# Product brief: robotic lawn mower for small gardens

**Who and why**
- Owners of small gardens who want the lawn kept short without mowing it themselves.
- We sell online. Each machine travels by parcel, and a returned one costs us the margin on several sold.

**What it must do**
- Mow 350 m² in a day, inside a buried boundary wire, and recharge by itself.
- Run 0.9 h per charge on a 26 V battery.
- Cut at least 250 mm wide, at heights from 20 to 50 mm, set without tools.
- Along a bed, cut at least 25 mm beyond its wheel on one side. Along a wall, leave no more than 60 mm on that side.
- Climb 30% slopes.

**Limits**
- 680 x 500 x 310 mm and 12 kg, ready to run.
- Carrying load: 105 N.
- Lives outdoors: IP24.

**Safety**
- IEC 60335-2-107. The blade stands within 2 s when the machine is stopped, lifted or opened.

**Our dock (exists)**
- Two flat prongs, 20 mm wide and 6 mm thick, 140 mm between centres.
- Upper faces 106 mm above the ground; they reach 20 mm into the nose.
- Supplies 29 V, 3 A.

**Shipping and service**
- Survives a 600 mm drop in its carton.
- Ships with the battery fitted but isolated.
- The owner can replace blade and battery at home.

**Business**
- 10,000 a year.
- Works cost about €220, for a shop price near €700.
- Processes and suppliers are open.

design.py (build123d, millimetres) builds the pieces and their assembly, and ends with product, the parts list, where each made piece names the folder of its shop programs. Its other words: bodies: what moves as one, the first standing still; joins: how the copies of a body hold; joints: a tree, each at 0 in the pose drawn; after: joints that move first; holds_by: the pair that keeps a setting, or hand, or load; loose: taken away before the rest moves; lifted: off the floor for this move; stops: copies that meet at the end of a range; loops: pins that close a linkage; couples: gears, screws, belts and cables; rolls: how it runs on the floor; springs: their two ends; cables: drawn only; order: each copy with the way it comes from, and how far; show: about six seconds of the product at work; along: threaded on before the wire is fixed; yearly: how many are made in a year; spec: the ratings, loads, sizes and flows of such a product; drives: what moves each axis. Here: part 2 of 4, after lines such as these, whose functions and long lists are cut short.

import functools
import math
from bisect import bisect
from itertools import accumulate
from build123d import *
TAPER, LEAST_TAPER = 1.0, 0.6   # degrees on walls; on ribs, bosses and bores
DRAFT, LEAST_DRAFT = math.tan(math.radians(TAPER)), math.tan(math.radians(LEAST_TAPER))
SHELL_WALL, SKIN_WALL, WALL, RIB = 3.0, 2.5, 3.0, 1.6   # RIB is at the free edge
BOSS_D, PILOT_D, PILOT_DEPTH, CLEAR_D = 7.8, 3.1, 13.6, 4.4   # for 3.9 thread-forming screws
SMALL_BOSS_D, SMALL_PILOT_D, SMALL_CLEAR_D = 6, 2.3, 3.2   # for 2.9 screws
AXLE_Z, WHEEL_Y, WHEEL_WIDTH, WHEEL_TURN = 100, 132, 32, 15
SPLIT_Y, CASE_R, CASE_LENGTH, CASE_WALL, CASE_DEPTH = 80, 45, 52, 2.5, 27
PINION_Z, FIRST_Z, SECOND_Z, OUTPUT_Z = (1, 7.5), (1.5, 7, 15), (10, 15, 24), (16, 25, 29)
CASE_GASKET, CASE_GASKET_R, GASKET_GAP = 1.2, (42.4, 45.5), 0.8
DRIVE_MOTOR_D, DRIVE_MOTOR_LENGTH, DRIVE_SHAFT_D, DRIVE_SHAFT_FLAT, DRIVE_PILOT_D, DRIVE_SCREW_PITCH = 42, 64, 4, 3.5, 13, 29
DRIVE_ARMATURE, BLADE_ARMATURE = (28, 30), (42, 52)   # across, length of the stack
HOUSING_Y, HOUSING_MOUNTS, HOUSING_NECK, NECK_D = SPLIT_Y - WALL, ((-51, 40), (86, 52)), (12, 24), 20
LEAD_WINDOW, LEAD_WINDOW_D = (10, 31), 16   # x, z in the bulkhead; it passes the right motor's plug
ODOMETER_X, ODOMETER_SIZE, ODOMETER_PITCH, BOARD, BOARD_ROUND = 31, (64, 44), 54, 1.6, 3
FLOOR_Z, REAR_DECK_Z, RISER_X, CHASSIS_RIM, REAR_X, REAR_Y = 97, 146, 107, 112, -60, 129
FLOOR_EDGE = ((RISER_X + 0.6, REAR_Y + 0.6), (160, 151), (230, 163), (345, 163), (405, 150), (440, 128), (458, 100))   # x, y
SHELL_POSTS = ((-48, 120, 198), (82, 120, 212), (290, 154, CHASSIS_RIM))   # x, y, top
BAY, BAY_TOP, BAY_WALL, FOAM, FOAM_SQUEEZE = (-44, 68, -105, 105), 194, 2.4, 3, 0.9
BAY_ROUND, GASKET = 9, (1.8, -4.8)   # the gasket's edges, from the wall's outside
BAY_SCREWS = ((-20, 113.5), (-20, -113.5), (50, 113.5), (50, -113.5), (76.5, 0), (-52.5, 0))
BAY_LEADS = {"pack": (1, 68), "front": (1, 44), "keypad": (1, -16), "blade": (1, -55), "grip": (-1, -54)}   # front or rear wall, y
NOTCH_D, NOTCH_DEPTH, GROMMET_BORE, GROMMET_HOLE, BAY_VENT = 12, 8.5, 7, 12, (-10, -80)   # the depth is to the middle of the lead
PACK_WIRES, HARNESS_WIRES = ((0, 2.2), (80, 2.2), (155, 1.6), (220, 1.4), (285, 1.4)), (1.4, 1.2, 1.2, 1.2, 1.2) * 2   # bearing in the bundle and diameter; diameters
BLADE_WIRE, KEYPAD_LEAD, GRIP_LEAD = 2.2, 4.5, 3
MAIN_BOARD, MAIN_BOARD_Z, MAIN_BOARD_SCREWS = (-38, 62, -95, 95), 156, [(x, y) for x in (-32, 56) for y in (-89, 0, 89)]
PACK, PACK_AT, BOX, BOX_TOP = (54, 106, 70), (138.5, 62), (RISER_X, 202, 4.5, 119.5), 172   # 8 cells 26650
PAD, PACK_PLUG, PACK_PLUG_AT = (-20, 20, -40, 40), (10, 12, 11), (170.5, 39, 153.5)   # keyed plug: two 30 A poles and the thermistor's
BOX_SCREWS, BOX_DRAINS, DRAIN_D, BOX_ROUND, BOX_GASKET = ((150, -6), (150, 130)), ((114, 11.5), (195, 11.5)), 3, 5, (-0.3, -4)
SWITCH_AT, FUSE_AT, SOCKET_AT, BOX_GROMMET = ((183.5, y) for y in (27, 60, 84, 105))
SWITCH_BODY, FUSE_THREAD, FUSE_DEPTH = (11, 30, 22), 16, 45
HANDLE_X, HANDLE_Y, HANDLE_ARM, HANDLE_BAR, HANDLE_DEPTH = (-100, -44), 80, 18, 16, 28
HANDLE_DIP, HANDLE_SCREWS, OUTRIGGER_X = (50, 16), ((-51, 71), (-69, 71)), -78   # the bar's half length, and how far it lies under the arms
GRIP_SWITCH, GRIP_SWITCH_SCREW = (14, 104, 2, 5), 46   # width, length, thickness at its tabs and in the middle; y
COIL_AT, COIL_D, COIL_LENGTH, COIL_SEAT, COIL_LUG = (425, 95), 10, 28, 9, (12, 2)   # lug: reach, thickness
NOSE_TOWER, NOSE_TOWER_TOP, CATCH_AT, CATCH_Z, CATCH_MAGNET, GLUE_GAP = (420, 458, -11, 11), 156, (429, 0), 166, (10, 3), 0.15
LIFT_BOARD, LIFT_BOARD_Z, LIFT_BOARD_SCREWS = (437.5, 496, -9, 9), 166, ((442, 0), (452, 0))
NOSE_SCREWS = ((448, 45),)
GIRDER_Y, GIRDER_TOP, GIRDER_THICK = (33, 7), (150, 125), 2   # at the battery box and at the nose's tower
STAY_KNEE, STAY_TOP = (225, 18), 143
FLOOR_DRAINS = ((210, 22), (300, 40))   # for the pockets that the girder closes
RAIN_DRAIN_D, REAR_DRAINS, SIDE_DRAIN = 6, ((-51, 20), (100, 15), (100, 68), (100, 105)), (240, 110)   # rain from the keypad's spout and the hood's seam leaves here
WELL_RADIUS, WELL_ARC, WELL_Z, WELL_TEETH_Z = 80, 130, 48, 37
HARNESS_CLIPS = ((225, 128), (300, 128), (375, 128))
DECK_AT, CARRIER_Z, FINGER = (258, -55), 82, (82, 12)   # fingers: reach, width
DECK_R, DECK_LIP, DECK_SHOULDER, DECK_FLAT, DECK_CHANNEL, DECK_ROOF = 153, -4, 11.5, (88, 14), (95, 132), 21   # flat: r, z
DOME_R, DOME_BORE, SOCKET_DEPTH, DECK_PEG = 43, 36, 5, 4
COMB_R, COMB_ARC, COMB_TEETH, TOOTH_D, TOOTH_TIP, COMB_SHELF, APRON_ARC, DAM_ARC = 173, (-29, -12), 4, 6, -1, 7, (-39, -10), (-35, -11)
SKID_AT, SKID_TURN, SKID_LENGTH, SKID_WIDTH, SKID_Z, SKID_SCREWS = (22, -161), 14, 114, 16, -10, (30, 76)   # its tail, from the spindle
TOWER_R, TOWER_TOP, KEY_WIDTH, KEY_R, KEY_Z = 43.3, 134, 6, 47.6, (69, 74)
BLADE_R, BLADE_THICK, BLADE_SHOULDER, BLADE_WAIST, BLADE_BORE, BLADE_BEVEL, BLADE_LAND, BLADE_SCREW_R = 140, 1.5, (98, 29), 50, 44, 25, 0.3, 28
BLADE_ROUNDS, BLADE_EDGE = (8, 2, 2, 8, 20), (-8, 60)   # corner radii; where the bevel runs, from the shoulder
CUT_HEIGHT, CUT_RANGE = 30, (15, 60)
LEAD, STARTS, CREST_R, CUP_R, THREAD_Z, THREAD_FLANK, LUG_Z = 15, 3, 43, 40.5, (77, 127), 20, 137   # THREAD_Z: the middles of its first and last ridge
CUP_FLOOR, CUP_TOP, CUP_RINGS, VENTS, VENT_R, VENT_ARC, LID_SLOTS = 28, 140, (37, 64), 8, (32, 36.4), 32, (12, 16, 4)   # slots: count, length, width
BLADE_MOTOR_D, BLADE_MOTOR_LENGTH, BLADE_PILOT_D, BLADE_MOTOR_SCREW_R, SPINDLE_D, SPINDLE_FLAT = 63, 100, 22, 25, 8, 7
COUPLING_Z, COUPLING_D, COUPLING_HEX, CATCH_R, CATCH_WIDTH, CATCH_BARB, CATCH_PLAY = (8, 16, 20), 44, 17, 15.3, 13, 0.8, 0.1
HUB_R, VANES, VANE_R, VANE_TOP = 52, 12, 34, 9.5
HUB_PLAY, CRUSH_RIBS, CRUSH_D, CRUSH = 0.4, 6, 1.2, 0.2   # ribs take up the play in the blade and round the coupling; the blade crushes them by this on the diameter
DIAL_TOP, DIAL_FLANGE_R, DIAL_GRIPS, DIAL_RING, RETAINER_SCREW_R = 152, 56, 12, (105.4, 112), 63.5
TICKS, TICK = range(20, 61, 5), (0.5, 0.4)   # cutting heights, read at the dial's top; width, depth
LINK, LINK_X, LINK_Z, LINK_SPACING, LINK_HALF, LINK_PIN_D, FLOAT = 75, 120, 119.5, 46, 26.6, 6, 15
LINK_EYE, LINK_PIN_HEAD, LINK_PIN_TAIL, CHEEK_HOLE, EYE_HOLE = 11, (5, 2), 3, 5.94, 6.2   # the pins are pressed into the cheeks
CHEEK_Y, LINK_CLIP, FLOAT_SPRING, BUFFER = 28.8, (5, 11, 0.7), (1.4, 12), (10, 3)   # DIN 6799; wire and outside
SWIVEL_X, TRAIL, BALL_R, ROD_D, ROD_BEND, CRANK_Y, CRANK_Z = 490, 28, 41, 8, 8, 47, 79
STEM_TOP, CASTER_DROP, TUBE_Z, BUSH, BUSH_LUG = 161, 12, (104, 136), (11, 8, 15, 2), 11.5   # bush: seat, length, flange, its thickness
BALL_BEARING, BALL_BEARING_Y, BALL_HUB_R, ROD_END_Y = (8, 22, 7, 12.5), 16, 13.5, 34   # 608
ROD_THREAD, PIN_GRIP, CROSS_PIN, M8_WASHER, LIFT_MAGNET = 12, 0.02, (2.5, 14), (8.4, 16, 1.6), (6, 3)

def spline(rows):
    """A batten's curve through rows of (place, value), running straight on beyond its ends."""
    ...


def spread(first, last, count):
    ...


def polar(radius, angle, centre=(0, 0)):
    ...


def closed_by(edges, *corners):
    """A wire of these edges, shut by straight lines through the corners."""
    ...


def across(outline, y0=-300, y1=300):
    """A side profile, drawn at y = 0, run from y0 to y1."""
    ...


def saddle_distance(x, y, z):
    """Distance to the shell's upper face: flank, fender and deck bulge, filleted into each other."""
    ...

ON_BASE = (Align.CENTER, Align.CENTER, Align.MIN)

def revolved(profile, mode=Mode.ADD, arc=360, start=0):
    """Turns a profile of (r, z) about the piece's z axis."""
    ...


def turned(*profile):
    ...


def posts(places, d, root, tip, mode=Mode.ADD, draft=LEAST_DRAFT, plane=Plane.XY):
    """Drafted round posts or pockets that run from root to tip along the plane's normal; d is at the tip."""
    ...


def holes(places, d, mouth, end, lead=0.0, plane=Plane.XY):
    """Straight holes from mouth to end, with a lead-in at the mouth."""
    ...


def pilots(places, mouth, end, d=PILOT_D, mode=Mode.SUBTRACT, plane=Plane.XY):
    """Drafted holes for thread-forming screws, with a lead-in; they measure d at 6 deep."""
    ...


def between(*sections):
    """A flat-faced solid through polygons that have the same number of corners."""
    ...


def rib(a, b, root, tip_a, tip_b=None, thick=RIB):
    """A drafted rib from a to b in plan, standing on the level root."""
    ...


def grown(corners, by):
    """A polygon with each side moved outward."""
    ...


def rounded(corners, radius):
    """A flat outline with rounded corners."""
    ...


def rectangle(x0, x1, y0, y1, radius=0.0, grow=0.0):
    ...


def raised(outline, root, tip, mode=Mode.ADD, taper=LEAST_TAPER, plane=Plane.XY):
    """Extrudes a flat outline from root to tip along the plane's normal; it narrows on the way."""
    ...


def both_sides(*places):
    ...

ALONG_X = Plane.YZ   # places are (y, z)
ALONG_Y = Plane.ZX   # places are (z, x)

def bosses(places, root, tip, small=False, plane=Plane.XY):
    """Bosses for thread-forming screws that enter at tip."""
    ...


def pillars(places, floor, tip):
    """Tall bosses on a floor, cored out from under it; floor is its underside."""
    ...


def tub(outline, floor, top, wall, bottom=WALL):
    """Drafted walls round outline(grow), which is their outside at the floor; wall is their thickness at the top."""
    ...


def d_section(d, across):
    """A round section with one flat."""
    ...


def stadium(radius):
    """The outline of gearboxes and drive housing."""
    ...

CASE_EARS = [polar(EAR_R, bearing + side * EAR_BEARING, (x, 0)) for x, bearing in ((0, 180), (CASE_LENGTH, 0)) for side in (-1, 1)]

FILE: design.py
def make_case_gasket():
    with BuildPart() as gasket:
        raised(stadium(CASE_GASKET_R[1]), 0, CASE_GASKET, taper=0)
        raised(stadium(CASE_GASKET_R[0]), 0, CASE_GASKET, Mode.SUBTRACT, 0)
    return gasket.part


BULKHEAD_Y = (-6, -3.5)
ODOMETER_SCREWS = [(0, ODOMETER_X + side * ODOMETER_PITCH / 2) for side in (-1, 1)]


def make_drive_housing():
    """A tube round both wheel motors; the origin is on the axle."""
    sideways, seat = Plane.XZ.rotated((180, 0, 0)), REAR_DECK_Z - AXLE_Z
    with BuildPart() as housing:
        raised(stadium(CASE_R), -HOUSING_Y, HOUSING_Y, taper=0, plane=sideways)
        for side, end in zip((-1, 1), BULKHEAD_Y):
            posts(CASE_EARS, BOSS_D - 0.8, side * HOUSING_Y, side * (HOUSING_Y - 14), plane=sideways)
            add([rib((x, side * (HOUSING_Y + 1)), (x, side * (HOUSING_Y - 15)), math.copysign(29, z), z, thick=BOSS_D - 0.4) for x, z in CASE_EARS])
            raised(stadium(2 * CASE_R), side * HOUSING_Y, side * (HOUSING_Y + 2), Mode.SUBTRACT, 0, sideways)
            raised(stadium(CASE_R - CASE_WALL), side * HOUSING_Y, end, Mode.SUBTRACT, plane=sideways)
            pilots(CASE_EARS, side * HOUSING_Y, side * (HOUSING_Y - 12), plane=sideways)
        for tip in (-BOARD / 2, -10):
            posts(ODOMETER_SCREWS, SMALL_BOSS_D, -5, tip, plane=ALONG_Y)
        pilots(ODOMETER_SCREWS, -BOARD / 2, -10, SMALL_PILOT_D, plane=ALONG_Y)
        holes([(0, ODOMETER_X)], 46, *BULKHEAD_Y, plane=ALONG_Y)
        holes([LEAD_WINDOW[::-1]], LEAD_WINDOW_D, *BULKHEAD_Y, plane=ALONG_Y)
        with BuildPart(mode=Mode.PRIVATE) as mounts:
            for (x, y), root, toward in zip(HOUSING_MOUNTS, (0, 20), (-24, 0)):
                posts(both_sides((x, y)), BOSS_D, root, seat)
                if toward:   # the rear pair stand clear of the tube, behind the electronics bay
                    add([rib((x + 3, side * y), (toward, side * y), 0, seat - 2, thick=2.2) for side in (-1, 1)])
                    posts(both_sides((x, y)), 4.3, 0, seat - 16, Mode.SUBTRACT)
            raised(stadium(CASE_R - 1), -HOUSING_Y, HOUSING_Y, Mode.SUBTRACT, 0, sideways)
        add(mounts.part)
        pilots(both_sides(*HOUSING_MOUNTS), seat, seat - 14)
        posts([HOUSING_NECK], NECK_D, CASE_R - 1, seat + WALL + 1)   # pilot in the chassis, and the way for the leads
        holes([HOUSING_NECK], NECK_D - 4, seat + WALL + 1, CASE_R - 5, 0.5)
    return housing.part


def make_drive_motor():
    """The can of a 42 mm brushed motor; its face is at z = 0."""
    radius, length = DRIVE_MOTOR_D / 2, DRIVE_MOTOR_LENGTH
    with BuildPart() as motor:
        revolved([(0, 2.5), (DRIVE_PILOT_D / 2 - 0.4, 2.5), (DRIVE_PILOT_D / 2, 2.1), (DRIVE_PILOT_D / 2, 0), (radius - 1.5, 0), (radius, -1.5), (radius, -length), (6.5, -length), (6.5, -length - 3), (0, -length - 3)])
        holes([(0, 0)], DRIVE_SHAFT_D + 0.1, 3, -length - 3)
        holes([(0, 0)], DRIVE_ARMATURE[0] + 1, -8, 4 - length)
        holes([polar(DRIVE_SCREW_PITCH / 2, a) for a in (90, 270)], 4, 0, -7)
        with Locations((-16, 0, -length - 2), (16, 0, -length - 2)):
            Box(0.5, 4.8, 4)   # terminals
    return motor.part


DRIVE_TAIL_Z = -DRIVE_MOTOR_LENGTH - 9


def armature(d, length, front, back):
    """Windings, stack and commutator between a motor's two bearings."""
    way = math.copysign(1, back - front)
    revolved([(0, front), (d / 7, front), (d / 7, front + way), (0.4 * d, front + 2 * way), (d / 2, front + 6 * way), (d / 2, front + (6 + length) * way), (0.4 * d, front + (10 + length) * way),
              (d / 4.5, front + (11 + length) * way), (d / 4.5, back - way), (d / 7, back - way), (d / 7, back), (0, back)])


def make_drive_rotor():
    with BuildPart() as rotor:
        Cylinder(DRIVE_SHAFT_D / 2, -DRIVE_TAIL_Z, rotation=(180, 0, 0), align=ON_BASE)
        Cylinder(DRIVE_SHAFT_D / 2, WALL + PINION_Z[0], align=ON_BASE)
        armature(*DRIVE_ARMATURE, -8.1, 4.1 - DRIVE_MOTOR_LENGTH)
        raised(d_section(DRIVE_SHAFT_D, DRIVE_SHAFT_FLAT), WALL + PINION_Z[0], WALL + PINION_Z[1], taper=0)
    return rotor.part


# ---------------------------------------------------------------- chassis
LINK_DROOP = math.degrees(math.asin(FLOAT / 2 / LINK))
DECK_PIN_X, DECK_PIN_Z = polar(LINK, -LINK_DROOP, (LINK_X, LINK_Z))
LOWER_LINK = Location((LINK_X, DECK_AT[1], LINK_Z), (0, LINK_DROOP, 0))
BUFFER_SEAT = (LOWER_LINK * Location((LINK / 2, 0, -WALL / 2))).position - Vector(0, 0, BUFFER[1])
BAY_COVER_Z = BAY_TOP + FOAM - FOAM_SQUEEZE
COIL_SCREWS = both_sides((COIL_AT[0], COIL_AT[1] - COIL_LUG[0]))
BUSH_SCREW = (SWIVEL_X - BUSH_LUG, 0)
STRIKER_Z = CATCH_Z - 3.3   # the hood's magnet pulls on a screw's head
LEAD_Z, BOX_RIM, HANDLE_BAR_X = BAY_TOP - NOTCH_DEPTH, BOX_TOP - FOAM + FOAM_SQUEEZE, HANDLE_X[0] + HANDLE_BAR / 2
BAY_GROMMETS = {name: (BAY[way > 0] - way * ((BAY_TOP - REAR_DECK_Z - 2) * LEAST_DRAFT + BAY_WALL / 2), y, LEAD_Z) for name, (way, y) in BAY_LEADS.items()}
HARNESS = [polar(2.3, 360 * i / 7) if i < 7 else polar(0.85, 120 * i) for i in range(len(HARNESS_WIRES))]
BAY_WIRES = {"pack": [(*polar(3, turn)[::-1], d) for turn, d in PACK_WIRES], "front": [(1.6 * dy, 1.6 * dz, d) for (dy, dz), d in zip(HARNESS, HARNESS_WIRES)],   # y and z in its grommet, diameter
             "blade": [(dy, 0, BLADE_WIRE) for dy in (1.6, -1.6)], "keypad": [(0, 0, KEYPAD_LEAD)], "grip": [(0, 0, GRIP_LEAD)]}


def notch(grow):
    """A U in the top of the bay's wall, about the middle of its lead."""
    x, y = polar(NOTCH_D / 2 + grow, -2)
    wide = x + (NOTCH_DEPTH - y) * 2 * DRAFT
    with BuildSketch() as outline:
        with BuildLine():
            ThreePointArc((-x, y), (0, -NOTCH_D / 2 - grow), (x, y))
            Polyline((x, y), (wide, NOTCH_DEPTH), (-wide, NOTCH_DEPTH), (-x, y))
        make_face()
    return outline.face()


def floor_outline(grow):
    with BuildSketch() as outline:
        Polygon(*grown([*((x, -y) for x, y in FLOOR_EDGE), *FLOOR_EDGE[::-1]], grow), align=None)
        fillet([v for v in vertices() if v.X > RISER_X + 10], 25 + grow)
    return outline.face()


def make_chassis():
    floor, deck = FLOOR_Z + WALL, REAR_DECK_Z + WALL
    with BuildPart() as chassis:
        # front floor, riser and rear deck
        tub(floor_outline, FLOOR_Z, CHASSIS_RIM, 2.7)
        tub(lambda grow: rectangle(REAR_X, RISER_X + WALL + 0.4, -REAR_Y, REAR_Y, 0, grow), REAR_DECK_Z, deck + 7, 2.4)
        add(between(*([(RISER_X + lean + dx, side * (REAR_Y + lean), z) for dx, side in ((0, -1), (WALL + 0.4, -1), (WALL + 0.4, 1), (0, 1))] for lean, z in ((0.6, FLOOR_Z), (0, REAR_DECK_Z)))))
        add([rib((x, -y), (x, y), floor - 1, floor + 6) for x, y in ((350, 161), (400, 149))])
        add([rib((RISER_X + 2, y), (x, y), floor - 1, floor + 6) for x, y in ((400, -120), (400, 60))])
        add([rib((BAY[1] - 1, y), (RISER_X + 2, y), deck - 1, deck + 20, deck + 6) for y in (-85, -25, 25, 85)])
        # a girder carries the nose past the mowing unit; a stay ties it to the battery box's right wall, and a rib ties that wall to the bay
        girder, wall_y = ((BOX[1] - 2, GIRDER_Y[0]), (NOSE_TOWER[0] + WALL, GIRDER_Y[1])), BOX[2] + 3.5
        add(rib(*girder, floor - 1, *GIRDER_TOP, GIRDER_THICK))
        add([rib(STAY_KNEE, end, floor - 1, STAY_TOP, thick=GIRDER_THICK) for end in ((BOX[1] - 3.5, wall_y), (STAY_KNEE[0], spline(girder)(STAY_KNEE[0])))])
        posts([STAY_KNEE], GIRDER_THICK + 1, floor - 1, STAY_TOP + 1)
        add(rib(BAY_SCREWS[4], (BOX[0] + 5, wall_y), deck - 1, BOX_TOP - 9, thick=GIRDER_THICK))
        holes(FLOOR_DRAINS, DRAIN_D, floor, FLOOR_Z)
        holes([SIDE_DRAIN], RAIN_DRAIN_D, floor, FLOOR_Z)
        holes(both_sides(*REAR_DRAINS), RAIN_DRAIN_D, deck, REAR_DECK_Z)
        # opening for the mowing unit, with a collar
        posts([DECK_AT], 2 * RETAINER_SCREW_R + 25, floor - 1, floor + 6)
        holes([DECK_AT], 2 * RETAINER_SCREW_R + 19, FLOOR_Z, FLOOR_Z + 1.5)
        posts([DECK_AT], 2 * RETAINER_SCREW_R + 19, floor + 11, FLOOR_Z + 1.5, Mode.SUBTRACT)
        raised(rectangle(DECK_PIN_X - 15, DECK_AT[0], DECK_AT[1] - 35, DECK_AT[1] + 35, 3), floor + 11, FLOOR_Z, Mode.SUBTRACT)
        # cheeks for the links, and the post under their buffer
        for y in (DECK_AT[1] - CHEEK_Y, DECK_AT[1] + CHEEK_Y):
            add(rib((RISER_X + 2, y), (LINK_X + 8, y), floor - 1, LINK_Z + LINK_SPACING + 8.5, thick=2.6))
            add(rib((LINK_X + 6, y), (DECK_PIN_X - 18, y), floor - 1, LINK_Z + LINK_SPACING + 8.5, floor + 4, 2.6))
        holes([(LINK_Z, LINK_X), (LINK_Z + LINK_SPACING, LINK_X)], CHEEK_HOLE, DECK_AT[1] - CHEEK_Y - 3, DECK_AT[1] + CHEEK_Y + 3, plane=ALONG_Y)
        rest = [(BUFFER_SEAT.X, BUFFER_SEAT.Y)]
        posts(rest, 14, floor - 1, BUFFER_SEAT.Z)
        posts(rest, 9, FLOOR_Z, BUFFER_SEAT.Z - WALL, Mode.SUBTRACT)
        holes(rest, 5, BUFFER_SEAT.Z, BUFFER_SEAT.Z - WALL)
        # electronics bay; its leads lie in notches, so that they are plugged in with the cover off
        tub(lambda grow: rectangle(*BAY, BAY_ROUND, grow), deck - 1, BAY_TOP, BAY_WALL, 1)
        for x, y, z in BAY_GROMMETS.values():
            raised(notch(0).moved(Location((y, z))), x - WALL, x + WALL, Mode.SUBTRACT, 0, ALONG_X)
        add([rib((x, y), (min(max(x, BAY[0] + 1.5), BAY[1] - 1.5), min(max(y, BAY[2] + 1.5), BAY[3] - 1.5)), deck - 1, BAY_TOP - 8) for x, y in BAY_SCREWS])
        pillars(BAY_SCREWS, REAR_DECK_Z, BAY_COVER_Z)
        bosses(MAIN_BOARD_SCREWS, deck - 1.5, MAIN_BOARD_Z, small=True)
        # ribbed outriggers for the handle
        for _, y in both_sides(HANDLE_SCREWS[0]):
            raised(rectangle(OUTRIGGER_X, REAR_X + 2, y - HANDLE_ARM / 2, y + HANDLE_ARM / 2), REAR_DECK_Z, deck)
            add([rib((OUTRIGGER_X + 0.5, y + dy), (BAY[0] + 1.5, y + dy), deck - 1, deck + 4, deck + 24, 2) for dy in (-7, 7)])
        holes(both_sides(*HOUSING_MOUNTS, *HANDLE_SCREWS), CLEAR_D, deck, REAR_DECK_Z)
        holes([HOUSING_NECK], NECK_D + 0.4, deck, REAR_DECK_Z)
        # battery box, with a room beside the pack for switch, fuse and socket
        raised(rectangle(BOX[0] + 1, *BOX[1:], BOX_ROUND), floor - 1, BOX_RIM)
        for x0, x1 in ((PACK_AT[0] - PACK[0] / 2 - 0.3, PACK_AT[0] + PACK[0] / 2 + 0.3), (PACK_AT[0] + PACK[0] / 2 + 4, BOX[1] - 4)):
            raised(rectangle(x0, x1, BOX[2] + 4, BOX[3] - 4, 1.5, 0.75), BOX_RIM, floor, Mode.SUBTRACT)
        holes(BOX_DRAINS, DRAIN_D, floor, FLOOR_Z)
        raised(rectangle(PACK_AT[0] + PACK[0] / 2 - 2, PACK_AT[0] + PACK[0] / 2 + 6, PACK_PLUG_AT[1] - 7, PACK_PLUG_AT[1] + 7), BOX_RIM, BOX_TOP - 20, Mode.SUBTRACT)   # for the pack's plug
        add([rib((x, y), (x, min(max(y, BOX[2] + 2), BOX[3] - 2)), floor - 1, BOX_TOP - 9) for x, y in BOX_SCREWS])
        pillars(BOX_SCREWS, FLOOR_Z, BOX_TOP)
        # hollow posts that carry the shell
        for x, y, top in SHELL_POSTS:
            under = REAR_DECK_Z if x < RISER_X else FLOOR_Z
            posts(both_sides((x, y)), 13.6, under + 1, top)
            posts(both_sides((x, y)), 9, under, top - WALL, Mode.SUBTRACT)
            holes(both_sides((x, y)), CLEAR_D, top, top - WALL)
        # nose: tower, caster tube, catch, coil sockets, harness clips
        raised(rectangle(NOSE_TOWER[0], NOSE_TOWER[1] - 0.4, *NOSE_TOWER[2:], 4), floor - 1, NOSE_TOWER_TOP)
        add([rib((NOSE_TOWER[1] - 4, side * 8.4), (SWIVEL_X, side * 5.6), CHASSIS_RIM, NOSE_TOWER_TOP - 8, TUBE_Z[1] - 4.5, 2.6) for side in (-1, 1)])
        raised(rectangle(*NOSE_TOWER, 4, -WALL), FLOOR_Z, NOSE_TOWER_TOP - WALL, Mode.SUBTRACT)
        tube = [(SWIVEL_X, 0)]
        for end in TUBE_Z:
            slimmer = 2 * LEAST_DRAFT * abs(end - CHASSIS_RIM)
            posts(tube, 15.6 - slimmer, CHASSIS_RIM, end)
            posts([BUSH_SCREW], SMALL_BOSS_D + 0.5 - slimmer, CHASSIS_RIM, end)
            add(rib(BUSH_SCREW, (SWIVEL_X - 4, 0), CHASSIS_RIM, end, thick=4 - slimmer))
        for end, way in zip(TUBE_Z, (1, -1)):
            pilots([BUSH_SCREW], end, end + way * 9.5, SMALL_PILOT_D)
            holes(tube, BUSH[0], end, end + way * BUSH[1], 0.4)
            posts(tube, BUSH[0] - 1.2, end, sum(TUBE_Z) / 2, Mode.SUBTRACT)
        bosses(LIFT_BOARD_SCREWS, NOSE_TOWER_TOP - 1, LIFT_BOARD_Z, small=True)
        posts([CATCH_AT], CATCH_MAGNET[0] + 2.4, NOSE_TOWER_TOP - 1, CATCH_Z)
        posts([CATCH_AT], 8.2, CATCH_Z, STRIKER_Z, Mode.SUBTRACT)
        pilots([CATCH_AT], STRIKER_Z, NOSE_TOWER_TOP - WALL)
        posts(both_sides(COIL_AT), COIL_D + 4, floor - 1, floor + COIL_SEAT)
        posts(both_sides(COIL_AT), COIL_D + 0.3, floor + COIL_SEAT, floor, Mode.SUBTRACT)
        bosses(COIL_SCREWS, floor - 0.5, floor + COIL_SEAT, small=True)
        add([rib((x - 5, y + side * 4.1), (x + 5, y + side * 4.1), floor - 1, floor + 9) for x, y in HARNESS_CLIPS for side in (-1, 1)])
        posts(both_sides(*NOSE_SCREWS), BOSS_D, floor - 1, floor + 9)
        pilots(both_sides(*NOSE_SCREWS), FLOOR_Z, floor + 7.6)
        # toothed wall of the caster's well
        with BuildPart(mode=Mode.PRIVATE) as well:
            revolved([(WELL_RADIUS - 3.2, FLOOR_Z + 1), (WELL_RADIUS, FLOOR_Z + 1), (WELL_RADIUS - 0.7, WELL_TEETH_Z), (WELL_RADIUS - 2.5, WELL_TEETH_Z)], arc=WELL_ARC, start=180 - WELL_ARC / 2)
            with PolarLocations(0, 13, 180 - WELL_ARC / 2 + 5, WELL_ARC - 10, endpoint=True):
                add(between(*([(x, y, z) for y, z in ((-4.2, WELL_TEETH_Z - 1), (4.2, WELL_TEETH_Z - 1), (3.2, WELL_Z), (-3.2, WELL_Z))] for x in (WELL_RADIUS - 6, WELL_RADIUS + 3))), mode=Mode.SUBTRACT)
            with PolarLocations(0, 2, 180 - WELL_ARC / 2, WELL_ARC, endpoint=True):
                add(between(*([(x, y, z) for y, z in ((-1.6, WELL_TEETH_Z - 1), (1.6, WELL_TEETH_Z - 1), (0.3, FLOOR_Z + 2), (-0.3, FLOOR_Z + 2))] for x in (WELL_RADIUS - 6, WELL_RADIUS + 3))), mode=Mode.SUBTRACT)
        with Locations((SWIVEL_X, 0)):
            add(well.part)
    return chassis.part


def make_handle():
    """Its arms lie under the chassis's outriggers; its bar is dropped, to leave the hand room under the shell's tail."""
    inner, (half, drop) = HANDLE_Y - HANDLE_ARM, HANDLE_DIP

    def plan(grow):
        x0, x1 = HANDLE_X
        left = [(x0 - grow, HANDLE_Y + grow), (x1 + grow, HANDLE_Y + grow), (x1 + grow, inner - grow), (x0 + HANDLE_BAR + grow, inner - grow)]
        with BuildSketch() as outline:
            Polygon(*left, *((x, -y) for x, y in left[::-1]), align=None)
            for x, radius in ((left[0][0], 20 + grow), (left[3][0], 4 - grow), (left[1][0], 4 + grow)):
                fillet([v for v in outline.vertices() if abs(v.X - x) < 1e-6], radius)
        return outline.face()

    def form(inset):
        dip = [(half - 2, -drop), (inner + 2, 0), (inner + 6, 4)]
        with BuildPart() as part:
            raised(plan(-inset), -HANDLE_DEPTH, -inset, taper=TAPER)
            raised(rounded(grown([*dip, *((-y, z) for y, z in dip[::-1])], inset), 0), HANDLE_X[0] - 1, HANDLE_X[0] + HANDLE_BAR + 6, Mode.SUBTRACT, 0, ALONG_X)
        return part.part
    outside, room, switch_screws = form(0), form(WALL), both_sides((HANDLE_BAR_X, GRIP_SWITCH_SCREW))
    with BuildPart() as handle:
        add(outside)
        fillet([edge for edge in handle.edges() if abs(edge.center().Y) < inner - 6 and edge.center().Z > -drop - 1 and abs((edge % 0).Y) > 0.5], WALL)   # where the hand lies
        add(room, mode=Mode.SUBTRACT)
        add([rib((HANDLE_X[0] + 1.5, y), (HANDLE_X[0] + HANDLE_BAR - 1.5, y), -drop - 2.5, 0.5 - HANDLE_DEPTH) for y in spread(-GRIP_SWITCH_SCREW, GRIP_SWITCH_SCREW, 5)])
        add([rib((x, y - HANDLE_ARM / 2 + 1.5), (x, y + HANDLE_ARM / 2 - 1.5), -2.5, -12) for x, y in both_sides(*HANDLE_SCREWS)])
        posts(both_sides(*HANDLE_SCREWS), BOSS_D, -2.5, -PILOT_DEPTH)
        pilots(both_sides(*HANDLE_SCREWS), 0, 1.6 - PILOT_DEPTH)
        bosses(switch_screws, -drop - 2.5, -HANDLE_DEPTH, small=True)
    return handle.part


def lugs(outline, screws, centre):
    """An outline with an ear out to each screw."""
    with BuildSketch() as plan:
        add(outline)
        for at in screws:
            inward = Vector(0, -math.copysign(1, at[1])) if abs(at[1] - centre[1]) > abs(at[0] - centre[0]) else Vector(math.copysign(1, centre[0] - at[0]), 0)
            SlotCenterPoint(Vector(at) + inward * 8, at, 12)
    return plan.face()


def make_bay_cover():
    with BuildPart() as cover:
        raised(rectangle(*BAY, BAY_ROUND, 4), 0, -6)
        raised(rectangle(*BAY, BAY_ROUND, 2), -6, 0, Mode.SUBTRACT)
        raised(lugs(rectangle(*BAY, BAY_ROUND, 4), BAY_SCREWS, (12, 0)), 0, SKIN_WALL, taper=0)
        add([rib((BAY[0] + 4, y), (BAY[1] - 4, y), 1, 8) for y in (-68, 0, 62)] + [rib((x, BAY[2] + 4), (x, BAY[3] - 4), 1, 8) for x in (0, 28)])
        holes(BAY_SCREWS, CLEAR_D, SKIN_WALL, 0)
        holes([BAY_VENT], GROMMET_HOLE, SKIN_WALL, 0)
    return cover.part


def make_gasket(extent, radius, edges):
    with BuildPart() as gasket:
        raised(rectangle(*extent, radius, edges[0]), 0, FOAM, taper=0)
        raised(rectangle(*extent, radius, edges[1]), 0, FOAM, Mode.SUBTRACT, 0)
    return gasket.part


def make_bay_gasket():
    return make_gasket(BAY, BAY_ROUND, GASKET)


def make_battery_gasket():
    return make_gasket(BOX, BOX_ROUND, BOX_GASKET)


def make_battery_lid():
    with BuildPart() as lid:
        raised(rectangle(*BOX, BOX_ROUND, 1.8), 0, -7)
        raised(rectangle(*BOX, BOX_ROUND, -0.1), -7, 0, Mode.SUBTRACT)
        raised(lugs(rectangle(*BOX, BOX_ROUND, 1.8), BOX_SCREWS, PACK_AT), 0, SKIN_WALL, taper=0)
        add([rib((x, BOX[2] + 2), (x, BOX[3] - 2), 1, 7) for x in (124, 141, 158)])
        for grow, mode in ((1.8, Mode.ADD), (0.2, Mode.SUBTRACT)):   # a rim round the pad
            raised(rectangle(*PAD, 4, grow).moved(Location(PACK_AT)), 0, -1.4, mode, 0)
        holes(BOX_SCREWS, CLEAR_D, SKIN_WALL, 0)
        for at, d in ((FUSE_AT, FUSE_THREAD + 0.2), (SOCKET_AT, 8.2), (BOX_GROMMET, GROMMET_HOLE)):
            holes([at], d, SKIN_WALL, 0)
        with Locations(SWITCH_AT):
            Box(SWITCH_BODY[0] + 0.1, SWITCH_BODY[1] + 0.1, SKIN_WALL, align=ON_BASE, mode=Mode.SUBTRACT)   # cut-out for a 30 x 11 rocker switch
    return lid.part

def make_battery_pad():
    with BuildPart() as pad:
        raised(rectangle(*PAD, 4), 0, FOAM, taper=0)
    return pad.part


# ---------------------------------------------------------------- mowing unit; the carrier's origin is on the lawn under the spindle
RETAINER_SCREWS = [polar(RETAINER_SCREW_R, 120 * i) for i in range(3)]
RETAINER_Z = TOWER_TOP + 1
SKID_BOSSES = [polar(along, SKID_TURN, SKID_AT) for along in SKID_SCREWS]
DECK_PINS = [(DECK_PIN_Z + i * LINK_SPACING, DECK_PIN_X - DECK_AT[0]) for i in (0, 1)]


def make_deck_carrier():
    """It hangs on the links, and guides the motor's cup."""
    lean, pin_x, cheek_top = (TOWER_TOP - CARRIER_Z) * LEAST_DRAFT, DECK_PINS[0][1], DECK_PINS[1][0] + 8.5
    with BuildPart() as carrier:
        posts([(0, 0)], 2 * (TOWER_R + 2.4 + lean), CARRIER_Z, TOWER_TOP)
        # fingers that meet the chassis at the top of the float, and pillars for the retainer
        with BuildSketch(Plane.XY.offset(CARRIER_Z)):
            with PolarLocations((TOWER_R + FINGER[0]) / 2, 3):
                RectangleRounded(FINGER[0] - TOWER_R, FINGER[1], 2)
            Circle(TOWER_R + 1.2, mode=Mode.SUBTRACT)
        extrude(amount=-WALL)
        add([rib(polar(TOWER_R + 2, 120 * i), RETAINER_SCREWS[i], CARRIER_Z, TOWER_TOP - 4) for i in range(3)])
        pillars(RETAINER_SCREWS, CARRIER_Z - WALL, RETAINER_Z)
        # cheeks for the links, tied by a floor
        raised(rectangle(pin_x - 13, -33, -CHEEK_Y, CHEEK_Y), CARRIER_Z, CARRIER_Z + WALL)
        for y in (-CHEEK_Y, CHEEK_Y):
            add(between(*([(x + dx * (cheek_top - z) * LEAST_DRAFT, y + side * (1.2 + (cheek_top - z) * LEAST_DRAFT), z) for x, z, dx in
                           ((pin_x - 13, CARRIER_Z, -1), (pin_x - 8.5, cheek_top, -1), (pin_x + 8, cheek_top, 1), (pin_x + 8, TOWER_TOP - 4, 1), (-33, TOWER_TOP - 4, 0), (-33, CARRIER_Z, 0))] for side in (-1, 1))))
        holes(DECK_PINS, CHEEK_HOLE, -CHEEK_Y - 3, CHEEK_Y + 3, plane=ALONG_Y)
        # bore and keyways for the cup
        raised(rectangle(-6.6, 6.6, -KEY_R - 3.8, KEY_R + 3.8, 2), CARRIER_Z, TOWER_TOP)
        revolved([(0, CARRIER_Z), (TOWER_R + 0.8, CARRIER_Z), (TOWER_R, CARRIER_Z + 0.8), (TOWER_R + lean, TOWER_TOP), (0, TOWER_TOP)], Mode.SUBTRACT)
        raised(rectangle(-KEY_WIDTH / 2 - 0.15, KEY_WIDTH / 2 + 0.15, -KEY_R - 0.3, KEY_R + 0.3, 0, 0.53), TOWER_TOP, CUT_RANGE[0] + KEY_Z[0], Mode.SUBTRACT)
    return carrier.part


MOTOR_BOLTS = [polar(BLADE_MOTOR_SCREW_R, 45 + 90 * i) for i in range(4)]
SHELL_ACCESS = (SHELL_POSTS[2][0] - DECK_AT[0], -SHELL_POSTS[2][1] - DECK_AT[1])


def vents(z0, z1):
    """The slots by which the hub's fan draws cooling air down past the motor."""
    for i in range(VENTS):
        revolved([(VENT_R[0], z0), (VENT_R[1], z0), (VENT_R[1], z1), (VENT_R[0], z1)], Mode.SUBTRACT, VENT_ARC, (360 * i + 180) / VENTS - VENT_ARC / 2)


def sector(arc, root, tip):
    """A wedge about the spindle, between two bearings; its sides are drafted from root to tip."""
    return between(*([(*p, z) for p in grown([(0, 0), *(polar(2 * DECK_R, bearing) for bearing in arc)], -abs(z - root) * DRAFT)] for z in (root, tip)))


def make_deck():
    """The blade's guard. It is bolted to the motor, so that its wall stands below the blade at every height; its origin is under the blade."""
    (flat_r, flat_z), (inner, outer), socket, shelf = DECK_FLAT, DECK_CHANNEL, CUP_FLOOR + SOCKET_DEPTH, COMB_SHELF + WALL
    with BuildPart() as apron:
        add(turned((DECK_R - 2, DECK_LIP), (DECK_R + 0.1, DECK_LIP), (DECK_R + 0.3, COMB_SHELF), (DECK_R - 2, COMB_SHELF)) & sector(APRON_ARC, COMB_SHELF, DECK_LIP))
        add(turned((DECK_R - 2, COMB_SHELF), (COMB_R + 3.6, COMB_SHELF), (COMB_R + 3.5, shelf), (DECK_R - 2, shelf)) & sector(APRON_ARC, COMB_SHELF, shelf))
        add(turned((COMB_R + 0.6, shelf), (COMB_R + 3.5, shelf), (COMB_R + 3.3, DECK_ROOF), (COMB_R + 0.8, DECK_ROOF)) & sector(DAM_ARC, shelf, DECK_ROOF))
        with PolarLocations(COMB_R, COMB_TEETH, COMB_ARC[0], COMB_ARC[1] - COMB_ARC[0], endpoint=True):
            add(Solid.make_cone(TOOTH_D / 2 - 0.7, TOOTH_D / 2, COMB_SHELF - TOOTH_TIP, Plane.XY.offset(TOOTH_TIP)))
    with BuildPart() as deck:
        revolved([(DOME_BORE / 2, CUP_FLOOR - WALL), (DOME_BORE / 2, CUP_FLOOR), (CUP_R + 0.1, CUP_FLOOR), (CUP_R + 0.15, socket - 0.5), (CUP_R + 0.65, socket), (DOME_R - 0.2, socket), (DOME_R, flat_z),
                  (flat_r, flat_z), (inner, DECK_ROOF), (outer, DECK_ROOF), (DECK_R - 0.2, DECK_SHOULDER), (DECK_R, 0), (DECK_R - 0.1, DECK_LIP),
                  (DECK_R - WALL + 0.1, DECK_LIP), (DECK_R - WALL - 0.2, DECK_SHOULDER - 2), (outer - 0.7, DECK_ROOF - WALL), (inner + 1.2, DECK_ROOF - WALL), (flat_r + 1.2, flat_z - WALL),
                  (DOME_R - WALL + 0.2, flat_z - WALL), (DOME_R - WALL, CUP_FLOOR - WALL)])
        add([rib(polar(DOME_R - 1, a), polar(inner + 1, a), flat_z - 1, DECK_ROOF - 0.3, thick=2) & turned((0, flat_z - 1), (flat_r, flat_z - 1), (inner + 1, DECK_ROOF), (0, DECK_ROOF)) for a in range(30, 360, 60)])
        add(apron.part)
        posts([(BLADE_MOTOR_SCREW_R, 0)], DECK_PEG - 0.3, CUP_FLOOR, CUP_FLOOR + WALL - 0.5, draft=0.05)   # clocks it on the cup
        holes(MOTOR_BOLTS, CLEAR_D, CUP_FLOOR - WALL, CUP_FLOOR)
        vents(CUP_FLOOR - WALL, CUP_FLOOR)
        # ears for the skid, and the driver's way to the shell's right screw
        with BuildSketch():
            for boss in map(Vector, SKID_BOSSES):
                SlotCenterPoint(boss - boss.normalized() * 15, boss, 18)
            Circle(DECK_R - 1, mode=Mode.SUBTRACT)
        extrude(amount=WALL)
        outward = Vector(SKID_BOSSES[1])
        add(rib(*(tuple(outward.normalized() * r)[:2] for r in (DECK_R - 2, outward.length - 5)), 1, DECK_SHOULDER - 0.5, WALL + 1, 2))
        holes(SKID_BOSSES, CLEAR_D, WALL, 0)
        holes([SHELL_ACCESS], 10, DECK_ROOF, DECK_ROOF - WALL)
    return deck.part


def make_skid():
    """A runner that curves up at both ends, hollow from above; x runs forward from its tail."""
    ends = (-SKID_WIDTH / 2 - 1, SKID_LENGTH + SKID_WIDTH / 2 + 1)

    def runner(inset):
        sole, tips = ([(x, 0, z + inset) for x in xs] for xs, z in (((SKID_SCREWS[0] - 5, SKID_SCREWS[1] + 22), SKID_Z), (ends, -3.2)))
        side_view = closed_by([Edge.make_tangent_arc(sole[0], (-1, 0, 0), tips[0]).reversed(), Edge.make_line(*sole), Edge.make_tangent_arc(sole[1], (1, 0, 0), tips[1])], (ends[1], 0, 7), (ends[0], 0, 7))
        with BuildPart() as form:
            with BuildSketch():
                SlotCenterPoint((SKID_LENGTH / 2, 0), (0, 0), SKID_WIDTH - 2 * inset)
            extrude(amount=SKID_Z - 1, taper=2)
            add(across(side_view), mode=Mode.INTERSECT)
        return form.part
    outside, room = runner(0), runner(2.2)
    with BuildPart() as skid:
        add(outside)
        fillet([edge for face in skid.faces() if face.normal_at().Z < -0.5 for edge in face.edges() if abs(edge.tangent_at(0.5).Y) < 0.99 or not 0 < edge.center().X < SKID_LENGTH], 2.5)
        add(room, mode=Mode.SUBTRACT)
        add([rib((x, 1.2 - SKID_WIDTH / 2), (x, SKID_WIDTH / 2 - 1.2), SKID_Z + 1.8, -1) for x in SKID_SCREWS])
        bosses([(x, 0) for x in SKID_SCREWS], SKID_Z + 2.1, 0)
    return skid.part


def make_link():
    eye, inner = LINK_PIN_D / 2 + 3, LINK_HALF - LINK_EYE
    with BuildPart() as link:
        with BuildSketch():
            with Locations((LINK / 2, 0)):
                Rectangle(LINK, 2 * LINK_HALF - 1)
            with Locations((0, 0), (LINK, 0)):
                RectangleRounded(LINK - 21, 2 * inner + 1, 4, mode=Mode.SUBTRACT)   # room for the spring
        extrude(amount=WALL / 2, both=True)
        add([rib((0, side * y), (LINK, side * y), 0, tip, thick=2.2) for side in (-1, 1) for y in (LINK_HALF - 1.5,) for tip in (-5, 5)])
        for side in (-1, 1):
            posts([(0, 0), (0, LINK)], 2 * eye, side * inner, side * LINK_HALF, draft=0, plane=ALONG_Y)
            holes([(0, 0), (0, LINK)], EYE_HOLE, side * LINK_HALF, side * inner, 0.4, ALONG_Y)
    return link.part


LINK_PIN_GRIP = 2 * CHEEK_Y + 4.2


def make_link_pin():
    r, groove, end = LINK_PIN_D / 2, -LINK_PIN_GRIP - LINK_CLIP[2] - 0.05, -LINK_PIN_GRIP - LINK_PIN_TAIL
    head, high = LINK_PIN_HEAD
    with BuildPart() as pin:
        revolved([(0, high), (head - 0.5, high), (head, high - 0.5), (head, 0), (r, 0), (r, -LINK_PIN_GRIP), (LINK_CLIP[0] / 2, -LINK_PIN_GRIP), (LINK_CLIP[0] / 2, groove), (r, groove), (r, end + 0.5), (r - 0.5, end), (0, end)])
    return pin.part


SPRING_FROM, SPRING_TO = Vector(LINK_X, DECK_AT[1], LINK_Z + LINK_SPACING), Vector(DECK_PIN_X, DECK_AT[1], DECK_PIN_Z)
SPRING_WAY = (SPRING_TO - SPRING_FROM).normalized()
FLOAT_SPRING_LENGTH = (SPRING_TO - SPRING_FROM).length - LINK_PIN_D


def make_spring(wire, outside, length):
    with BuildPart() as spring:
        revolved([(outside / 2 - wire, 0), (outside / 2, 0), (outside / 2, length), (outside / 2 - wire, length)])
    return spring.part


def thread_arc(root_r, tip_r, width, arc):
    """A length of right-handed thread, centred on +x at z = 0; width is its thickness at the pitch line."""
    def half(r):
        return width / 2 - (r - (CUP_R + CREST_R) / 2) * math.copysign(math.tan(math.radians(THREAD_FLANK)), tip_r - root_r)
    section = Face(Wire.make_polygon([(root_r, 0, -half(root_r)), (tip_r, 0, -half(tip_r)), (tip_r, 0, half(tip_r)), (root_r, 0, half(root_r))]))
    rise = LEAD * arc / 360
    return Solid.sweep(section, Edge.make_helix(LEAD, rise, CUP_R), is_frenet=True).moved(Location((0, 0, -rise / 2), (0, 0, -arc / 2)))


def make_motor_cup():
    """Its origin is under the blade. Flats along the mould's parting free the thread."""
    pitch, inside = LEAD / STARTS, CUP_R - 2.5
    with BuildPart() as threads:
        ridge = thread_arc(CUP_R - 0.6, CREST_R, pitch / 2 - 0.15, 176)
        for side in (0, 1):
            first = THREAD_Z[0] + (LUG_Z - CUT_HEIGHT + pitch / 2 + side * LEAD / 2 - THREAD_Z[0]) % pitch
            add([ridge.moved(Location((0, 0, first + k * pitch), (0, 0, 180 * side))) for k in range(int((THREAD_Z[1] - first) / pitch) + 1)])
    with BuildPart() as cup:
        rings = [p for z in spread(*CUP_RINGS, 4) for p in ((CUP_R, z - 2), (CREST_R, z - 0.8), (CREST_R, z + 0.8), (CUP_R, z + 2))]
        revolved([(BLADE_PILOT_D / 2 + 0.05, CUP_FLOOR), (CUP_R - 0.5, CUP_FLOOR), (CUP_R, CUP_FLOOR + 0.5), *rings,
                  (CUP_R, CUP_TOP - 6), (CUP_R - 0.7, CUP_TOP - 5.2), (CUP_R - 0.7, CUP_TOP - 2.8), (CUP_R, CUP_TOP - 2.6), (CUP_R, CUP_TOP - 0.5), (CUP_R - 0.5, CUP_TOP),   # groove for the lid's bead
                  (inside, CUP_TOP), (inside - (CUP_TOP - CUP_FLOOR) * LEAST_DRAFT, CUP_FLOOR + WALL), (BLADE_PILOT_D / 2 + 0.6, CUP_FLOOR + WALL), (BLADE_PILOT_D / 2 + 0.05, CUP_FLOOR + WALL - 0.5)])
        add(threads.part)
        flat = [(-25, CUP_R - 0.3 - 25 * DRAFT), (0, CUP_R - 0.3), (25, CUP_R - 0.3 - 25 * DRAFT), (25, CUP_R + 9), (-25, CUP_R + 9)]
        with PolarLocations(0, 2):
            add(between(*([(x, y, z) for x, y in flat] for z in (KEY_Z[0] - 1.5, THREAD_Z[1] + 6.5))), mode=Mode.SUBTRACT)
        add([between(*([(x, TICK[1] - y, DIAL_TOP - height + dz) for x, y in flat] for dz in (0, TICK[0]))) for height in TICKS], mode=Mode.SUBTRACT)
        with Locations(*((0, side * (KEY_R + CUP_R - 1) / 2, KEY_Z[0]) for side in (-1, 1))):
            Box(KEY_WIDTH, KEY_R - CUP_R + 1, KEY_Z[1] - KEY_Z[0], align=ON_BASE)
        holes(MOTOR_BOLTS, CLEAR_D, CUP_FLOOR, CUP_FLOOR + WALL)
        holes([(BLADE_MOTOR_SCREW_R, 0)], DECK_PEG + 0.1, CUP_FLOOR, CUP_FLOOR + WALL, 0.4)
        vents(CUP_FLOOR, CUP_FLOOR + WALL)
    return cup.part


def make_cup_lid():
    skirt = CUP_R + 0.1
    with BuildPart() as lid:
        revolved([(GROMMET_HOLE / 2, SKIN_WALL), (skirt + 0.5, SKIN_WALL), (skirt + 1.7, 1.3), (skirt + 1.9, -6.5), (skirt + 0.2, -6.5), (skirt - 0.55, -4.6), (skirt - 0.6, -2.9), (skirt + 0.05, -2.7), (skirt, 0), (GROMMET_HOLE / 2, 0)])
        with BuildSketch():
            with PolarLocations(VENT_R[1] - LID_SLOTS[1] / 2, LID_SLOTS[0], 15):
                SlotOverall(*LID_SLOTS[1:])
        extrude(amount=SKIN_WALL, mode=Mode.SUBTRACT)
    return lid.part


def make_height_dial():
    bore, flange = CREST_R + 0.35, TOWER_TOP + WALL
    with BuildPart() as dial:
        revolved([(bore + 0.1, TOWER_TOP), (DIAL_FLANGE_R, TOWER_TOP), (DIAL_FLANGE_R, flange), (bore + 3.1, flange), (bore + 2.7, DIAL_TOP), (bore + 0.4, DIAL_TOP), (bore, LUG_Z)])
        add([rib(polar(bore + 1.5, 360 * i / DIAL_GRIPS), polar(bore + 6, 360 * i / DIAL_GRIPS), flange - 1, DIAL_TOP - 0.5, DIAL_TOP - 5, 2) for i in range(DIAL_GRIPS)])
        with Locations((0, 0, LUG_Z)):
            with PolarLocations(0, STARTS):
                add(thread_arc(bore + 0.8, CUP_R + 0.35, LEAD / STARTS / 2 - 0.25, 20))
    return dial.part


RING_SEAT = TOWER_TOP + WALL + FOAM - FOAM_SQUEEZE


def make_dial_ring():
    """It drags on the dial's flange, so that the setting stays."""
    with BuildPart() as drag:
        Cylinder(DIAL_RING[1] / 2, FOAM, align=ON_BASE)
        holes([(0, 0)], DIAL_RING[0], 0, FOAM)
    return drag.part


def make_retainer():
    inner, outer, groove = CREST_R + 7, DIAL_FLANGE_R + 0.25, DIAL_RING[0] / 2 - 0.2
    with BuildPart() as retainer:
        with BuildSketch(Plane.XY.offset(RETAINER_Z)):
            with PolarLocations(RETAINER_SCREW_R - 3, 3):
                SlotCenterToCenter(6, 11)
        extrude(amount=WALL)
        holes([(0, 0)], 2 * outer + 1, RETAINER_Z, RETAINER_Z + WALL)
        revolved([(inner, TOWER_TOP + WALL + 0.25), (groove, TOWER_TOP + WALL + 0.25), (groove, RING_SEAT), (outer, RING_SEAT), (outer, RETAINER_Z), (outer + 2.5, RETAINER_Z), (outer + 2.3, RING_SEAT + SKIN_WALL), (inner + 0.2, RING_SEAT + SKIN_WALL)])
        holes(RETAINER_SCREWS, CLEAR_D, RETAINER_Z + WALL, RETAINER_Z)
    return retainer.part


def make_coupling():
    """Built with its disc down; it is fitted hexagon down."""
    disc, whole = COUPLING_Z[2] - COUPLING_Z[1], COUPLING_Z[2] - COUPLING_Z[0]
    with BuildPart() as coupling:
        with BuildSketch():
            Circle(COUPLING_D / 2)
            with Locations((CATCH_R - 1.6, 0), (1.6 - CATCH_R, 0)):
                RectangleRounded(3.5, CATCH_WIDTH + 1.4, 0.5, mode=Mode.SUBTRACT)
        extrude(amount=disc)
        with BuildSketch(Plane.XY.offset(disc)):
            RegularPolygon(COUPLING_HEX / 2, 6, major_radius=False, rotation=30)
            fillet(vertices(), 1.5)
        extrude(amount=whole - disc)
        raised(d_section(SPINDLE_D + 0.04, SPINDLE_FLAT + 0.04), 0, whole, Mode.SUBTRACT, 0)
    return coupling.part


BLADE_SCREWS = [polar(BLADE_SCREW_R, 120 * i + 30) for i in range(3)]
CATCH_FOOT = CATCH_R - (COUPLING_Z[2] - BLADE_THICK - WALL) * LEAST_DRAFT


def make_blade_hub():
    """It snaps onto the coupling, whose hexagon drives it and whose disc centres and seats it."""
    plate, (_, seat, top), spigot, pilot = BLADE_THICK + WALL, COUPLING_Z, (BLADE_BORE - HUB_PLAY) / 2, (COUPLING_D + HUB_PLAY) / 2
    barb = CATCH_R + 0.15 + CATCH_BARB
    with BuildPart() as hub:
        revolved([(6, BLADE_THICK), (spigot - 2.2, BLADE_THICK), (spigot - 2, -0.5), (spigot - 0.5, -0.5), (spigot, 0), (spigot, BLADE_THICK), (HUB_R, BLADE_THICK), (HUB_R, plate),
                  (pilot + 2.5, plate), (pilot + 2.3, top - 0.5), (pilot + 0.6, top - 0.5), (pilot, top - 1.1), (pilot, seat), (pilot - 1.3, seat), (pilot - 1.5, plate), (6, plate)])
        add([rib(polar(VANE_R, a), polar(HUB_R - 0.3, a), plate - 1, VANE_TOP, thick=1.8) for a in range(15, 360, 360 // VANES)])   # the motor's fan
        bearings = range(30, 360, 360 // CRUSH_RIBS)
        posts([polar((BLADE_BORE + CRUSH - CRUSH_D) / 2, a) for a in bearings], CRUSH_D - 0.3, BLADE_THICK, 0, draft=0.1)
        posts([polar((COUPLING_D + CRUSH_D) / 2, a) for a in bearings], CRUSH_D - 0.3, seat, top - 1.1, draft=0.05)
        with BuildSketch(Plane.XY.offset(plate)):
            RegularPolygon(COUPLING_HEX / 2 + 2.7, 6, major_radius=False, rotation=30)
        extrude(amount=seat - 0.3 - plate, taper=LEAST_TAPER)
        with BuildSketch(Plane.XY.offset(seat)):
            RegularPolygon(COUPLING_HEX / 2 + 0.15, 6, major_radius=False, rotation=30)
        extrude(amount=plate - seat, taper=LEAST_TAPER, mode=Mode.SUBTRACT)
        posts(BLADE_SCREWS, BOSS_D, plate - 1, seat - 1)
        pilots(BLADE_SCREWS, BLADE_THICK, seat - 1)
        with Locations((CATCH_FOOT + 1.4, 0, BLADE_THICK), (-CATCH_FOOT - 1.4, 0, BLADE_THICK)):
            Box(2.8, CATCH_WIDTH + 2, WALL, align=ON_BASE, mode=Mode.SUBTRACT)   # a tool squeezes the catches through these windows
        catch = [(CATCH_R - 2.6, plate - 1), (CATCH_FOOT, plate - 1), (CATCH_FOOT, plate), (CATCH_R, top + CATCH_PLAY), (barb, top + CATCH_PLAY), (barb, top + 1.1), (CATCH_R - 0.4, top + 3.7), (CATCH_R - 2.1, top + 3.7)]
        with PolarLocations(0, 2):
            add(between(*([(x, side * (CATCH_WIDTH / 2 + (top - z) * LEAST_DRAFT), z) for x, z in catch] for side in (-1, 1))))
    return hub.part


def blade_corners():
    """The outline of one arm of the blade, counter-clockwise; it turns clockwise seen from above."""
    (x, y), tip = BLADE_SHOULDER, math.sqrt(BLADE_R ** 2 - 9)
    return [(x, -y), (tip, -3), (tip, 3), (x, y), polar(BLADE_WAIST, 60)]


def turned_by(point, angle):
    return polar(math.hypot(*point), math.degrees(math.atan2(point[1], point[0])) + angle)


def make_blade():
    shoulder, tip = map(Vector, blade_corners()[:2])
    edge = Plane(shoulder, x_dir=(shoulder - tip).cross(Vector(0, 0, 1)), z_dir=tip - shoulder)
    with BuildPart() as blade:
        with BuildSketch():
            Polygon(*(turned_by(p, 120 * i) for i in range(3) for p in blade_corners()), align=None)
            for corner, radius in zip(blade_corners(), BLADE_ROUNDS):
                fillet([vertices().sort_by_distance(turned_by(corner, 120 * i))[0] for i in range(3)], radius)
            Circle(BLADE_BORE / 2, mode=Mode.SUBTRACT)
            with Locations(*BLADE_SCREWS):
                Circle(CLEAR_D / 2, mode=Mode.SUBTRACT)
        extrude(amount=BLADE_THICK)
        rise = math.tan(math.radians(BLADE_BEVEL))
        bevel = between(*([edge.origin + edge.z_dir * along + edge.x_dir * inward + Vector(0, 0, z) for inward, z in ((-0.5, BLADE_LAND - 0.5 * rise), (4, BLADE_LAND + 4 * rise), (-0.5, BLADE_LAND + 4 * rise))] for along in BLADE_EDGE))
        with PolarLocations(0, 3):
            add(bevel, mode=Mode.SUBTRACT)
    return blade.part


def make_blade_motor():
    """The can of a 63 mm brushed motor, on the cup's floor."""
    face, radius = CUP_FLOOR + WALL, BLADE_MOTOR_D / 2
    top = face + BLADE_MOTOR_LENGTH
    with BuildPart() as motor:
        revolved([(0, face - 2.5), (BLADE_PILOT_D / 2 - 0.4, face - 2.5), (BLADE_PILOT_D / 2, face - 2.1), (BLADE_PILOT_D / 2, face), (radius - 1, face), (radius, face + 1), (radius, top - 2), (radius - 2, top), (0, top)])
        holes([(0, 0)], SPINDLE_D + 0.1, face - 3, top - 2)
        holes([(0, 0)], BLADE_ARMATURE[0] + 1, face + 10, top - 10)
        holes(MOTOR_BOLTS, 4, face, face + 9)
    return motor.part


def make_blade_rotor():
    with BuildPart() as rotor:
        with Locations((0, 0, COUPLING_Z[2])):
            Cylinder(SPINDLE_D / 2, CUP_FLOOR + WALL + BLADE_MOTOR_LENGTH - 3 - COUPLING_Z[2], align=ON_BASE)
        armature(*BLADE_ARMATURE, CUP_FLOOR + WALL + 10.1, CUP_FLOOR + WALL + BLADE_MOTOR_LENGTH - 10.1)
        raised(d_section(SPINDLE_D, SPINDLE_FLAT), COUPLING_Z[2], COUPLING_Z[0] + 0.3, taper=0)
        holes([(0, 0)], 5, COUPLING_Z[0], COUPLING_Z[0] + 11.5)
    return rotor.part


# ---------------------------------------------------------------- caster
THRUST_Z = TUBE_Z[0] - BUSH[3] - M8_WASHER[2]
BALL_WASHER_Y = -BALL_BEARING_Y - BALL_BEARING[2] - M8_WASHER[2]
ROD_PATH = ((0, 0, STEM_TOP), (0, 0, CRANK_Z), (0, -CRANK_Y, CRANK_Z), (-TRAIL, -CRANK_Y, BALL_R), (-TRAIL, ROD_END_Y, BALL_R))
STEM_PIN_Z, AXLE_PIN_Y = THRUST_Z - CROSS_PIN[0] / 2, BALL_WASHER_Y - CROSS_PIN[0] / 2
BALL_SEAT = BALL_BEARING[1] / 2 - 0.045
AXLE_PIN_WAY = Vector(BALL_R - CRANK_Z, 0, TRAIL).normalized()


def make_caster_arm():
    with BuildPart() as arm:
        with BuildLine():
            FilletPolyline(*ROD_PATH, radius=ROD_BEND + ROD_D / 2)
        with BuildSketch(Plane.XY.offset(STEM_TOP)):
            Circle(ROD_D / 2)
        sweep()
        holes([(STEM_PIN_Z, 0)], CROSS_PIN[0] - PIN_GRIP, -ROD_D, ROD_D, plane=ALONG_Y)
        with Locations(Plane((-TRAIL, AXLE_PIN_Y, BALL_R), z_dir=AXLE_PIN_WAY)):
            Cylinder((CROSS_PIN[0] - PIN_GRIP) / 2, 2 * ROD_D, mode=Mode.SUBTRACT)
    return arm.part


def make_bush():
    seat, length, flange, thick = BUSH
    outside, bore = seat / 2 - 0.05, ROD_D / 2 + 0.1
    with BuildPart() as bush:
        with BuildSketch():
            Circle(flange / 2)
            SlotCenterPoint((-BUSH_LUG / 2, 0), (-BUSH_LUG, 0), 7)
        extrude(amount=thick)
        revolved([(0, 0), (outside, 0), (outside, 0.9 - length), (outside - 0.4, 0.3 - length), (0, 0.3 - length)])
        holes([(0, 0)], 2 * bore, thick, -length, 0.4)
        holes([(-BUSH_LUG, 0)], SMALL_CLEAR_D, thick, 0)
    return bush.part


def make_ball_half():
    """Its ribs stand past the seam and centre the other half."""
    seat, inner = BALL_SEAT, BALL_R - WALL
    pole = math.sqrt(BALL_R ** 2 - BALL_HUB_R ** 2)
    with BuildPart() as half:
        with BuildSketch(Plane.XZ):
            with BuildLine():
                RadiusArc((BALL_HUB_R, pole), (BALL_R - 0.01, 0.4), BALL_R)
                Polyline((BALL_R - 0.01, 0.4), (BALL_R - 0.3, 0), (inner, 0))
                RadiusArc((inner, 0), (BALL_HUB_R + 1.2, math.sqrt(inner ** 2 - (BALL_HUB_R + 1.2) ** 2)), -inner)
                Polyline((BALL_HUB_R + 1.2, math.sqrt(inner ** 2 - (BALL_HUB_R + 1.2) ** 2)), (BALL_HUB_R + 0.4, BALL_BEARING_Y - WALL), (seat - 1.5, BALL_BEARING_Y - WALL), (seat - 1.6, BALL_BEARING_Y - WALL / 2), (seat - 1.5, BALL_BEARING_Y),
                         (seat, BALL_BEARING_Y), (seat, BALL_BEARING_Y + 3), (seat + 0.05, BALL_BEARING_Y + BALL_BEARING[2]), (seat + 0.5, BALL_BEARING_Y + BALL_BEARING[2] + 1),   # seat for a 608
                         (seat + 0.7, pole - 3), (seat + 0.3, pole - 2.2), (seat + 0.4, pole - 0.8), (seat + 0.7, pole), (BALL_HUB_R, pole))   # bead for the plug
            make_face()
        revolve(axis=Axis.Z)
        with BuildPart(mode=Mode.PRIVATE) as ribs:
            add([rib(polar(BALL_HUB_R - 0.5, 15 + 60 * i), polar(inner + 1, 15 + 60 * i), inner, BALL_BEARING_Y - 2, -2.5, 1.4) for i in range(6)])
            Sphere(inner + 1, mode=Mode.INTERSECT)
            revolved([(inner - 0.1, 0), (inner - 0.7, -3), (BALL_R, -3), (BALL_R, 0)], Mode.SUBTRACT)
        add(ribs.part)
    return half.part


PLUG_Y = math.sqrt(BALL_R ** 2 - BALL_HUB_R ** 2)


def make_ball_plug():
    neck, barb = BALL_SEAT + 0.25, BALL_SEAT + 0.65
    with BuildPart() as plug:
        with BuildSketch(Plane.XZ):
            with BuildLine():
                TangentArc((0, 2.4), (BALL_HUB_R - 0.6, 0.8), tangent=(1, 0))
                Polyline((BALL_HUB_R - 0.6, 0.8), (BALL_HUB_R - 0.6, 0), (neck + 0.1, 0), (neck, -2.2), (barb, -3), (barb - 0.05, -3.8), (neck - 0.3, -6), (neck - 1.3, -6), (neck - 1.5, 0), (0, 0.5), (0, 2.4))
            make_face()
        revolve(axis=Axis.Z)
    return plug.part


# ---------------------------------------------------------------- shell and nose
def surface_z(x, y):
    low, high = 150, 290
    for _ in range(20):
        low, high = ((low + high) / 2, high) if saddle_distance(x, y, (low + high) / 2) < 0 else (low, (low + high) / 2)
    return low


def fender_groove(path, side):
    """A step across the fender that fades toward the wheel."""
    wires = []
    for t in spread(0, 1, 7):
        x, y = (a * (1 - t) * (1 - 2 * t) + 4 * b * t * (1 - t) + c * t * (2 * t - 1) for a, b, c in zip(*path))
        deep = 1.1 - 1.5 * t ** 3
        wires.append(Wire.make_polygon([(x, side * (y + dy), surface_z(x, side * (y + dy)) + dz) for dy, dz in ((-0.6, 1.5), (-0.3, -deep), (1.7, 0.6), (1.7, 2))]))
    return Solid.make_loft(wires)
